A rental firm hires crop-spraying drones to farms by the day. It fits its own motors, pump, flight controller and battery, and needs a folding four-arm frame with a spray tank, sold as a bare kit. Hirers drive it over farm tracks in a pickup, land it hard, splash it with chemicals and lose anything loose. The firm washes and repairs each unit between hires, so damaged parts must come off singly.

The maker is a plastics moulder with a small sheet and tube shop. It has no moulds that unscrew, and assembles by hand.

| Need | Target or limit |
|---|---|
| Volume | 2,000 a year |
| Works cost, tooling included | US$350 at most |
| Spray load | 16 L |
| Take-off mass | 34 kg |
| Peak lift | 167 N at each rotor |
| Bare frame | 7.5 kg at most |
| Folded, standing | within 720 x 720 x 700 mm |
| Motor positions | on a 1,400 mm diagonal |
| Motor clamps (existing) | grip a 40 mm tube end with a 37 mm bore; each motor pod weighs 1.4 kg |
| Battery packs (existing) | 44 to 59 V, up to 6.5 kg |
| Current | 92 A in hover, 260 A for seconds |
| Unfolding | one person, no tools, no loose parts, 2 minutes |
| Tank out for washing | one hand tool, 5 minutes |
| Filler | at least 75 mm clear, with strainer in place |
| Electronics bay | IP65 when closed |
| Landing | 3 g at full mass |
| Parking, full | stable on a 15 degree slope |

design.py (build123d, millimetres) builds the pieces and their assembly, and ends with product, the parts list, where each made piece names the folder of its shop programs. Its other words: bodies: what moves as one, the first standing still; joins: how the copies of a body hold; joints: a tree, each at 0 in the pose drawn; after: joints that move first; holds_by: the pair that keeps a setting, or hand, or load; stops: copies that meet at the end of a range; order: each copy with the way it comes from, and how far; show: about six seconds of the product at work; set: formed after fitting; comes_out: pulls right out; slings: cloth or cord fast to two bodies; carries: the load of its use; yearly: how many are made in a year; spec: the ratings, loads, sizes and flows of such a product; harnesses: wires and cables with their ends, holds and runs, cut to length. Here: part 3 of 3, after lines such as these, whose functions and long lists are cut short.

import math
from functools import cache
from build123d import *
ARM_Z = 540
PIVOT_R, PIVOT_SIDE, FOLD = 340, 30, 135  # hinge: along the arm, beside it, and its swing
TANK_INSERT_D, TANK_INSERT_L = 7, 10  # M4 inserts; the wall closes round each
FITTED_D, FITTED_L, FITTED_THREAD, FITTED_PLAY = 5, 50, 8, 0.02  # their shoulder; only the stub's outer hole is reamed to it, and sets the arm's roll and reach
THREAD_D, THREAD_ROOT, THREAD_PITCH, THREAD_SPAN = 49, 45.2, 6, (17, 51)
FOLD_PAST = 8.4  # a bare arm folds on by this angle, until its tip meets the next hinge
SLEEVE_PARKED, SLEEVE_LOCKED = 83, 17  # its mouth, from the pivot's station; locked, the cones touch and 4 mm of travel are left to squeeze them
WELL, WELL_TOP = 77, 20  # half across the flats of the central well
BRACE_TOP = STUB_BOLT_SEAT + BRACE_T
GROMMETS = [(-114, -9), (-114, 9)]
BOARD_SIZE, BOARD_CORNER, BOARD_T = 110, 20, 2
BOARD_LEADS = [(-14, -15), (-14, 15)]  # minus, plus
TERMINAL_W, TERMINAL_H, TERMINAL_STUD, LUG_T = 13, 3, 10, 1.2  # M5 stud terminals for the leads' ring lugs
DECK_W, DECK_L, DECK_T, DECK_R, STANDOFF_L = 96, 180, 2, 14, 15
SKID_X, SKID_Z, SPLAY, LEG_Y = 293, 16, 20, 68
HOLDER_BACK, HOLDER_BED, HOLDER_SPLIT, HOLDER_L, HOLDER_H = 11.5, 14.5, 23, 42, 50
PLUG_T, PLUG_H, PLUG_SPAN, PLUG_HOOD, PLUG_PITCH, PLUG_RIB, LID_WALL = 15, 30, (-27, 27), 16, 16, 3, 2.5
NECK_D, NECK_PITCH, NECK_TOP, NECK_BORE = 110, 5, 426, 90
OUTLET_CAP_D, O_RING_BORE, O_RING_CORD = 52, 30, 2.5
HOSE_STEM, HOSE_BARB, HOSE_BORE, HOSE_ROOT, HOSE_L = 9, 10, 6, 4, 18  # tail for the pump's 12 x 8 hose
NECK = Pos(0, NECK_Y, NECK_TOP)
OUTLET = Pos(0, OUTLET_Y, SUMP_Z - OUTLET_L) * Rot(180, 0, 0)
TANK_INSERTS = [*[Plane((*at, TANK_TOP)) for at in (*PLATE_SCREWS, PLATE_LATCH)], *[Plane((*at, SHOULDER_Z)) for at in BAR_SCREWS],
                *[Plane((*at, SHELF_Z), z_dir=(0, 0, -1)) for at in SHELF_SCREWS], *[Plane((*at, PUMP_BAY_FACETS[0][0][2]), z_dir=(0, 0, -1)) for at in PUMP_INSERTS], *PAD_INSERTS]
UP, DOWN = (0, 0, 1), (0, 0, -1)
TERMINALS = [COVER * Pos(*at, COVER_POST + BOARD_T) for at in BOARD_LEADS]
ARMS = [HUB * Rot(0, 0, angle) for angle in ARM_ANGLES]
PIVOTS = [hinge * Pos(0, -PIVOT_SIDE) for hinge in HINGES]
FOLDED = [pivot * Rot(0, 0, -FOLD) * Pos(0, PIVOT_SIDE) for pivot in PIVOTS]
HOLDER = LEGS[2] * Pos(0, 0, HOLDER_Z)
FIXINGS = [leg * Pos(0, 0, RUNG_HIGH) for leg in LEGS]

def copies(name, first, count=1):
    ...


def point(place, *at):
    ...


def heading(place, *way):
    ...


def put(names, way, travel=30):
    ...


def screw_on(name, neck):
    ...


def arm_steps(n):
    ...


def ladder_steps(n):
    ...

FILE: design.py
def lead(net, colour, pole, pin_z, lengths):
    """One pole of the battery lead: from the plug's solder cup, up through a grommet, in a braid over the hub's brace, and down to a stud on the board."""
    x, y = GROMMETS[pole]
    return {"name": f"Battery lead {colour}", "after": "Plug lid-1",
            "ends": {"plug": {"on": "Plug hood-1", "by": "solder", "at": point(HOLDER, HOLDER_BED + PLUG_T / 2, PLUG_SPAN[1], pin_z), "out": heading(HOLDER, 0, 1, 0), "amps": PLUG_AMPS, "mm2": LEAD_MM2},
                     "board": {"on": f"Power terminal-{pole + 1}", "by": "ring M5", "at": point(TERMINALS[pole], 0, 0, TERMINAL_H), "out": [-1, 0, 0], "row": list(UP), "fitted_in_place": True}},
            "holds": {"grommet": {"by": f"Grommet-{pole + 1}", "at": [x, y, ARM_Z], "along": list(UP)}},
            "runs": [["plug", lengths[0], point(HOLDER, 16, LEG_Y - y, 20), "grommet"],
                     {"via": ["grommet", lengths[1], [-WELL - 10, y, ARM_Z + BRACE_TOP + 14], [-BOARD_SIZE / 2 - 3, BOARD_LEADS[pole][1], ARM_Z + 5], "board"], "cover": "braid"}],
            "wires": [[net, "plug.1", "board.1", f"{LEAD_MM2} mm2 silicone {colour}", HOVER_AMPS]]}


def made(material, finish, *names, **more):
    return {name: {"folder": name.lower().replace(" ", "_"), "material": material, "finish": finish, **more} for name in names}


def stainless(standard, *names):
    return {name: {"bought": standard, "material": "stainless steel 304", "finish": "stainless steel"} for name in names}


def thread(male, d, pitch, start, end):
    return {"male": male, "d": d, "pitch": pitch, "from": [0, 0, start], "to": [0, 0, end]}


FOUR = (1, 2, 3, 4)
LEG_NAMES = ["Leg-1", "Leg-2", "Plug leg-1", "Leg-3"]
LOCK_TURN = (SLEEVE_PARKED - SLEEVE_LOCKED) / THREAD_PITCH * 360
PACK_VOLTS, HOVER_AMPS, PLUG_AMPS, LEAD_MM2 = 52, 92, 110, 16  # the highest pack, the hover current on the lowest, and the plug's continuous rating
ROTOR_R, ROTOR_THRUST = 700, 167  # twice the thrust in hover

# Supply: one rail, VBAT, 44 to 59 V from the buyer's pack. Hover at 34 kg draws about 80 A on 14 cells and 92 A on 12; twice that thrust, for
# seconds, 260 A. The rail runs from the battery plug (110 A continuous, 300 A for seconds) by two 16 mm2 leads and 240 A terminals to the distribution
# board. This offers four XT90 sockets for the rotor drives, whose leads pass the arm seals, and two XT30 sockets for flight controller and pump,
# behind 5 A fuses that break 1500 A DC; the leads of pump and sensors leave by the two service seals. As on other multirotors the drive rail has
# no fuse, and relies on the pack's own protection. The kit has no pack, drives, pump or switch: pulling the battery plug isolates it.
product = {
    "name": "Folding four-arm crop-spraying drone frame, 16 L, bare kit",
    "yearly": 2000,
    "pieces": {
        **made("PA6-GF30", "#303032 plastic", "Hub", "Lower cover", "Inner hinge half", "Outer hinge half", "Lock sleeve", "Leg mount", "Tee", "Rung clamp",
               "Tank fixing", "Tank shelf", "Plug holder", "Plug lid", "Strap bar"),
        **made("ASA", "#2626f5 plastic", "Canopy"),
        **made("PC", "clear", "Window"),
        **made("rubber EPDM", "black rubber", "Grommet", "Arm collar", "Arm seal", "Service seal", "Foot", "Rung stop"),
        **made("foam", "black rubber", "Canopy gasket", "Cover gasket", "Cap gasket"),  # closed-cell EPDM on the hub, closed-cell polyethylene in the cap
        **made("FR4", "green", "Distribution board"),
        **made("phenolic laminate", "black plastic", "Controller deck"),
        **made("aluminium 6061-T6", "black anodised", "Hub brace", "Stub", "Leg", "Plug leg", "Skid"),
        **made("aluminium 6063-T6", "black anodised", "Rung"),
        **made("aluminium 5052-H32", "black anodised", "Parking hook", "Battery plate"),
        **made("brass C360", "brass", "Pivot bush"),
        **made("HDPE", "#eeeeec plastic", "Tank", "Filler neck", "Outlet neck"),  # a UV-stabilised grade
        **made("PP", "#303032 plastic", "Filler cap", "Vent button"),
        **made("PP", "#eeeeec plastic", "Outlet cap"),
        **made("rubber EPDM", "black rubber", "Cap strap"),
        "Carbon tube": {"bought": "roll-wrapped 3K carbon fibre tube 40 x 37, resin of Tg 180 C, cut to 400 and drilled by its supplier", "material": "carbon fibre", "finish": "#404042 plastic", "grams": 112},
        **{name: {"bought": "QS8-class anti-spark battery connector with hood, 2 poles, 8 mm contacts, cups for 16 mm2, 110 A continuous", "material": "PA6", "finish": finish, "grams": grams}
           for name, finish, grams in (("Battery plug", "#e8b020 plastic", 28), ("Plug hood", "black plastic", 5))},
        "Filter": {"bought": "tank strainer basket 89 x 48, 40 mesh", "material": "PP", "finish": "white plastic", "grams": 18},
        "Blind rivet": {"bought": "stainless blind rivet 3.2 x 10, dome, grip 5 to 6.5", "material": "stainless steel 304", "finish": "stainless steel", "grams": 0.85, "set": True},
        **{name: {"bought": bought, "material": "stainless spring steel 301", "finish": "stainless steel", "grams": grams} for name, bought, grams in (
            ("Pivot spring", "disc spring 15 x 5.2 x 0.7, 700 N, stainless", 0.86), ("Stub spring", "disc spring 10 x 4.2 x 0.5, 270 N, stainless", 0.25),
            ("Terminal washer", "conical spring washer DIN 6796 M5, 11 x 5.3 x 1.2, stainless", 0.69))},
        "Stub bolt": {"bought": "shoulder screw 5 x 50, M4, hardened stainless", "material": "stainless steel 420", "finish": "stainless steel", "grams": 10,
                      "threads": [thread(True, 4, 0.7, -FITTED_L - 2, -FITTED_L - FITTED_THREAD)]},
        **{name: {"bought": f"umbrella check valve 13 mm, {rubber}, for a 3 mm hole in a 2.5 mm wall, opens at {mbar} mbar", "material": rubber, "finish": "black rubber", "grams": grams}
           for name, rubber, mbar, grams in (("Vent valve", "rubber FKM", 2, 0.25), ("Drain valve", "silicone", 0.5, 0.16))},
        "Vent membrane": {"bought": "self-adhesive vent membrane 12 mm, laminated on polyester, IP67", "material": "PET", "finish": "white plastic", "grams": 0.04},
        "Tank insert": {"bought": "brass insert for plastics M4, 7 x 10, knurled and grooved", "material": "brass", "finish": "brass", "grams": 2.2,
                        "threads": [thread(False, 4, 0.7, 0, -TANK_INSERT_L)]},
        "Power terminal": {"bought": "press-fit board power terminal with M5 stud, 13 x 13, 25 pins, tinned brass, 240 A", "material": "brass", "finish": "tin", "grams": 7,
                           "threads": [thread(True, 5, 0.8, TERMINAL_H, TERMINAL_H + TERMINAL_STUD)]},
        "Outlet O-ring": {"bought": f"ORING {O_RING_BORE}x{O_RING_CORD}", "material": "rubber FKM", "finish": "black rubber"},
        "Deck standoff": {"bought": "male-female hexagon standoff M3 x 15 + 6, 5.5 across flats, brass, with locking patch", "material": "brass", "finish": "brass", "grams": 3.3,
                          "threads": [thread(True, 3, 0.5, 0, -6), thread(False, 3, 0.5, STANDOFF_L, STANDOFF_L - 7)]},
        "Ring screw": {"bought": "D-ring thumb screw M4 x 8, stainless", "material": "stainless steel 304", "finish": "stainless steel", "grams": 7, "threads": [thread(True, 4, 0.7, 0, -8)]},
        "Insert M3": {"bought": "INSERT M3x5"},
        "Insert M4": {"bought": "INSERT M4x8"},
        "Friction washer": {"bought": "plastic washer M5, 5.3 x 15 x 1.2, wide, nylon", "material": "pa66", "finish": "black plastic", "grams": 0.21},
        "Pivot washer": {"bought": "large washer DIN 9021 M5, 15 x 1.2, brass", "material": "brass", "finish": "brass", "grams": 1.55},
        "Backing washer": {"bought": "thick washer DIN 7349 M5, 15 x 2, hardened stainless, 300 HV", "material": "stainless steel 420", "finish": "stainless steel", "grams": 2.4},
        "Stub washer": {"bought": "large or penny washer ISO7093 M4, 12 x 1, stainless", "material": "stainless steel 304", "finish": "stainless steel", "grams": 0.77},
        "Tank washer": {"bought": "thick washer DIN 7349 M4, 12 x 1.6, stainless", "material": "stainless steel 304", "finish": "stainless steel", "grams": 1.25},
        "Canopy sealing washer": {"bought": "NYLON M3", "finish": "clear"},
        "Stub sealing washer": {"bought": "NYLON M5"},
        **stainless("ISO7089 M3", "Leg washer"),
        **stainless("ISO7089 M4", "Mount washer"),
        **stainless("ISO7380 M3x8 with locking patch", "Board screw", "Deck screw", "Brace screw"),
        **stainless("ISO7380 M3x10 with locking patch", "Cover screw"),
        **stainless("ISO7380 M3x14 with locking patch", "Canopy screw"),
        **stainless("ISO7380 M3x14", "Rung screw"),
        **stainless("ISO7380 M3x30", "Leg bolt"),
        **stainless("ISO7380 M4x8 with locking patch", "Plate screw"),
        **stainless("ISO7380 M4x12 with locking patch", "Mount screw", "Tank screw", "Bar screw"),
        **stainless("ISO7380 M3x35", "Shelf bolt"),
        **stainless("ISO4762 M5x70", "Pivot screw"),
        **stainless("TAPPING 2.9x9.5", "Hook screw", "Lid screw"),
        **stainless("ISO10511 M3", "Leg nut", "Rung nut", "Shelf nut"),
        **stainless("ISO10511 M4", "Stub nut"),
        **stainless("ISO10511 M5", "Pivot nut", "Terminal nut"),
    },
    "bodies": {
        "frame": ["Hub-1"],
        **{f"arm {n}": [f"Outer hinge half-{n}", f"Carbon tube-{n}"] for n in FOUR},
        **{f"sleeve {n}": [f"Lock sleeve-{n}"] for n in FOUR},
        "filler cap": ["Filler cap-1", "Cap gasket-1", "Vent button-1", "Vent valve-1"],
        "outlet cap": ["Outlet cap-1", "Outlet O-ring-1"],
    },
    "joins": [
        *[[name, "Hub-1", "press"] for name in copies("Insert M3", 1, 24) + copies("Insert M4", 1, 16)],  # knurled and heat-set, as in the cover
        *[[name, "Lower cover-1", "press"] for name in copies("Insert M3", 25, 5)],
        *[[name, "Tank-1", "press"] for name in copies("Tank insert", 1, len(TANK_INSERTS))],  # moulded in
        *[[name, f"Inner hinge half-{n}", "press"] for n in FOUR for name in copies("Pivot bush", 2 * n - 1, 2)],
        *[[f"Outer hinge half-{n}", f"Carbon tube-{n}", "overmould"] for n in FOUR],  # the tube lies in the mould, though the order slides the half on
        *[[f"Arm collar-{n}", f"Stub-{n}", "press"] for n in FOUR],
        *[[name, "Hub-1", "press"] for name in copies("Arm seal", 1, 4) + copies("Service seal", 1, 2)],
        ["Filler neck-1", "Tank-1", "weld"], ["Outlet neck-1", "Tank-1", "weld"],  # spin-welded
        ["Vent valve-1", "Filler cap-1", "snap"], ["Drain valve-1", "Lower cover-1", "snap"], ["Vent membrane-1", "Lower cover-1", "glue"],
        *[[f"Foot-{n}", f"Skid-{(n + 1) // 2}", "press"] for n in FOUR],
        *[[f"Rung clamp-{n}", LEG_NAMES[n - 1], "clamp"] for n in FOUR],
        *[[f"Rung stop-{n}", LEG_NAMES[n - 1], "press"] for n in FOUR],
        *[[name, "Hub-1", "snap"] for name in copies("Grommet", 1, 2)],
        *[[name, "Distribution board-1", "press"] for name in copies("Power terminal", 1, 2)],
        ["Canopy gasket-1", "Hub-1", "glue"], ["Cover gasket-1", "Lower cover-1", "glue"],  # by their adhesive backs
        ["Window-1", "Hub-1", "glue"], ["Vent button-1", "Filler cap-1", "snap"], ["Cap gasket-1", "Filler cap-1", "press"],
        ["Outlet O-ring-1", "Outlet cap-1", "press"], ["Filter-1", "Filler neck-1", "rests"],
    ],
    "joints": [
        *[{"name": f"fold {n}", "type": "hinge", "on": "frame", "moves": f"arm {n}", "at": point(PIVOTS[n - 1], 0, 0, 0), "axis": list(UP), "range": [-FOLD_PAST, FOLD],
           "holds_by": [f"Friction washer-{2 * n}", f"Outer hinge half-{n}"]} for n in FOUR],
        # The sleeve slides freely along the tube until it meets the thread, and is screwed only from there on
        *[{"name": f"lock {n}", "type": "screw", "on": f"arm {n}", "moves": f"sleeve {n}", "at": point(FOLDED[n - 1], SLEEVE_PARKED, 0, 0), "axis": heading(FOLDED[n - 1], -1, 0, 0),
           "pitch": THREAD_PITCH, "range": [0, LOCK_TURN], "after": {f"fold {n}": FOLD}, "comes_out": True} for n in FOUR],
        {"name": "filler", "type": "screw", "on": "frame", "moves": "filler cap", "at": point(NECK, 0, 0, 0), "axis": list(UP), "pitch": NECK_PITCH, "range": [0, 1080], "comes_out": True},
        {"name": "outlet", "type": "screw", "on": "frame", "moves": "outlet cap", "at": point(OUTLET, 0, 0, 0), "axis": list(DOWN), "pitch": NECK_PITCH, "range": [0, 1080], "comes_out": True},
    ],
    "stops": [{"joint": joint, "at": at, "between": [piece, f"Inner hinge half-{hinge}"]} for n in FOUR for joint, at, piece, hinge in (
        (f"fold {n}", -FOLD_PAST, f"Carbon tube-{n}", FOUR[n - 2]), (f"fold {n}", FOLD, f"Outer hinge half-{n}", n), (f"lock {n}", LOCK_TURN, f"Lock sleeve-{n}", n))],
    "slings": [["Cap strap-1", "frame", "filler cap"]],  # a rubber tether whose ring and eye turn freely
    "harnesses": [lead("VBAT", "red", 1, PLUG_PITCH / 2, (126, 160)), lead("GND", "black", 0, -PLUG_PITCH / 2, (146, 160))],
    "order": [
        {"put": ["Hub-1"]}, put(copies("Insert M3", 1, 16), UP), put(copies("Insert M3", 17, 8) + copies("Insert M4", 1, 16), DOWN), put(copies("Grommet", 1, 2), DOWN), put(["Window-1"], UP),
        put(copies("Service seal", 1, 2), UP), *[step for n in FOUR for step in arm_steps(n)[0]], put(["Hub brace-1"], UP),
        *[put(copies(name, 1, 8), way, 70) for name, way in (("Stub sealing washer", UP), ("Stub bolt", UP), ("Stub washer", DOWN), ("Stub spring", DOWN), ("Stub nut", DOWN))],
        put(copies("Brace screw", 1, 4), UP), *[step for n in FOUR for step in arm_steps(n)[1]],
        {"group": "power tray", "steps": [{"put": ["Lower cover-1"]}, put(copies("Insert M3", 25, 5), UP), put(["Cover gasket-1", "Vent membrane-1"], UP), put(["Drain valve-1"], DOWN),
                                          {"group": "board", "steps": [{"put": ["Distribution board-1"]}, put(copies("Power terminal", 1, 2), UP)]},
                                          put(["@board"], UP), put(copies("Board screw", 1, 5), UP)]},
        put(["@power tray"], DOWN, 60), put(copies("Cover screw", 1, 8), DOWN), put(copies("Leg mount", 1, 4), DOWN),
        put(copies("Mount washer", 1, 16), DOWN), put(copies("Mount screw", 1, 16), DOWN),
        *ladder_steps(1), *ladder_steps(2),
        {"group": "tank", "steps": [
            {"put": ["Tank-1"]}, put(copies("Tank insert", 1, 7), UP), put(copies("Tank insert", 8, 8), DOWN), *[put(copies("Tank insert", first, 6), tuple(TANK_INSERTS[first].z_dir)) for first in (16, 22)],
            put(["Filler neck-1"], UP), put(["Outlet neck-1"], DOWN), *[put(copies(name, 1, 4), DOWN) for name in ("Tank shelf", "Tank washer", "Tank screw")],
            put(["Battery plate-1", *copies("Strap bar", 1, 2)], UP), put([*copies("Plate screw", 1, 2), *copies("Bar screw", 1, 4), "Ring screw-1"], UP),
            {"group": "outlet cap", "steps": [{"put": ["Outlet cap-1"]}, put(["Outlet O-ring-1"], UP)]}, screw_on("@outlet cap", OUTLET),
            put(["Filter-1"], UP, 60), put(["Cap strap-1"], UP, 40),
            {"group": "filler cap", "steps": [{"put": ["Filler cap-1"]}, put(["Cap gasket-1", "Vent valve-1"], DOWN)]}, screw_on("@filler cap", NECK), put(["Vent button-1"], UP)]},
        {"put": ["@tank"], "path": [[0, 0, -70], [0, -450, 0]]},
        *[put(copies(name, first, 2), heading(FIXINGS[first], side, 0, 0), travel) for first in (1, 3) for name, side, travel in (("Shelf bolt", 1, 45), ("Shelf nut", -1, 10))],
        *[put(names, heading(HOLDER, 1, 0, 0)) for names in (["Battery plug-1", "Plug hood-1"], ["Plug lid-1"], copies("Lid screw", 1, 4))],
        put(copies("Terminal washer", 1, 2), UP), put(copies("Terminal nut", 1, 2), UP), put(copies("Deck standoff", 1, 4), UP), put(["Controller deck-1"], UP), put(copies("Deck screw", 1, 4), UP),
        put(["Canopy gasket-1"], UP), put(["Canopy-1"], UP, 60), put(copies("Canopy sealing washer", 1, 8), UP), put(copies("Canopy screw", 1, 8), UP),
    ],
    "show": [
        {"move": {f"fold {n}": FOLD for n in FOUR}, "seconds": 2.5},
        {"move": {f"lock {n}": LOCK_TURN for n in FOUR}, "seconds": 2.5},
        {"move": {"filler": 720}, "seconds": 0.8},
        {"move": {"filler": 0}, "seconds": 0.8},
    ],
    "carries": [{"on": ["Tank-1"], "newtons": 160}, {"on": ["Battery plate-1"], "newtons": 65}],
    "spec": {"size": [620, 620, 600], "grams": 6700, "volts": PACK_VOLTS, "ip": 65, "use": "outdoor",
             "loads": [{"on": f"Inner hinge half-{n}", "newtons": ROTOR_THRUST, "way": list(UP), "at": point(ARMS[n - 1], ROTOR_R, 0, 0)} for n in FOUR],  # it comes through the locked arms
             "flows": [{"of": "water", "bar": 0.1, "in": point(NECK, 0, 0, -5), "out": point(OUTLET, 0, 0, HOSE_L), "bore": HOSE_BORE - 1}]},
}
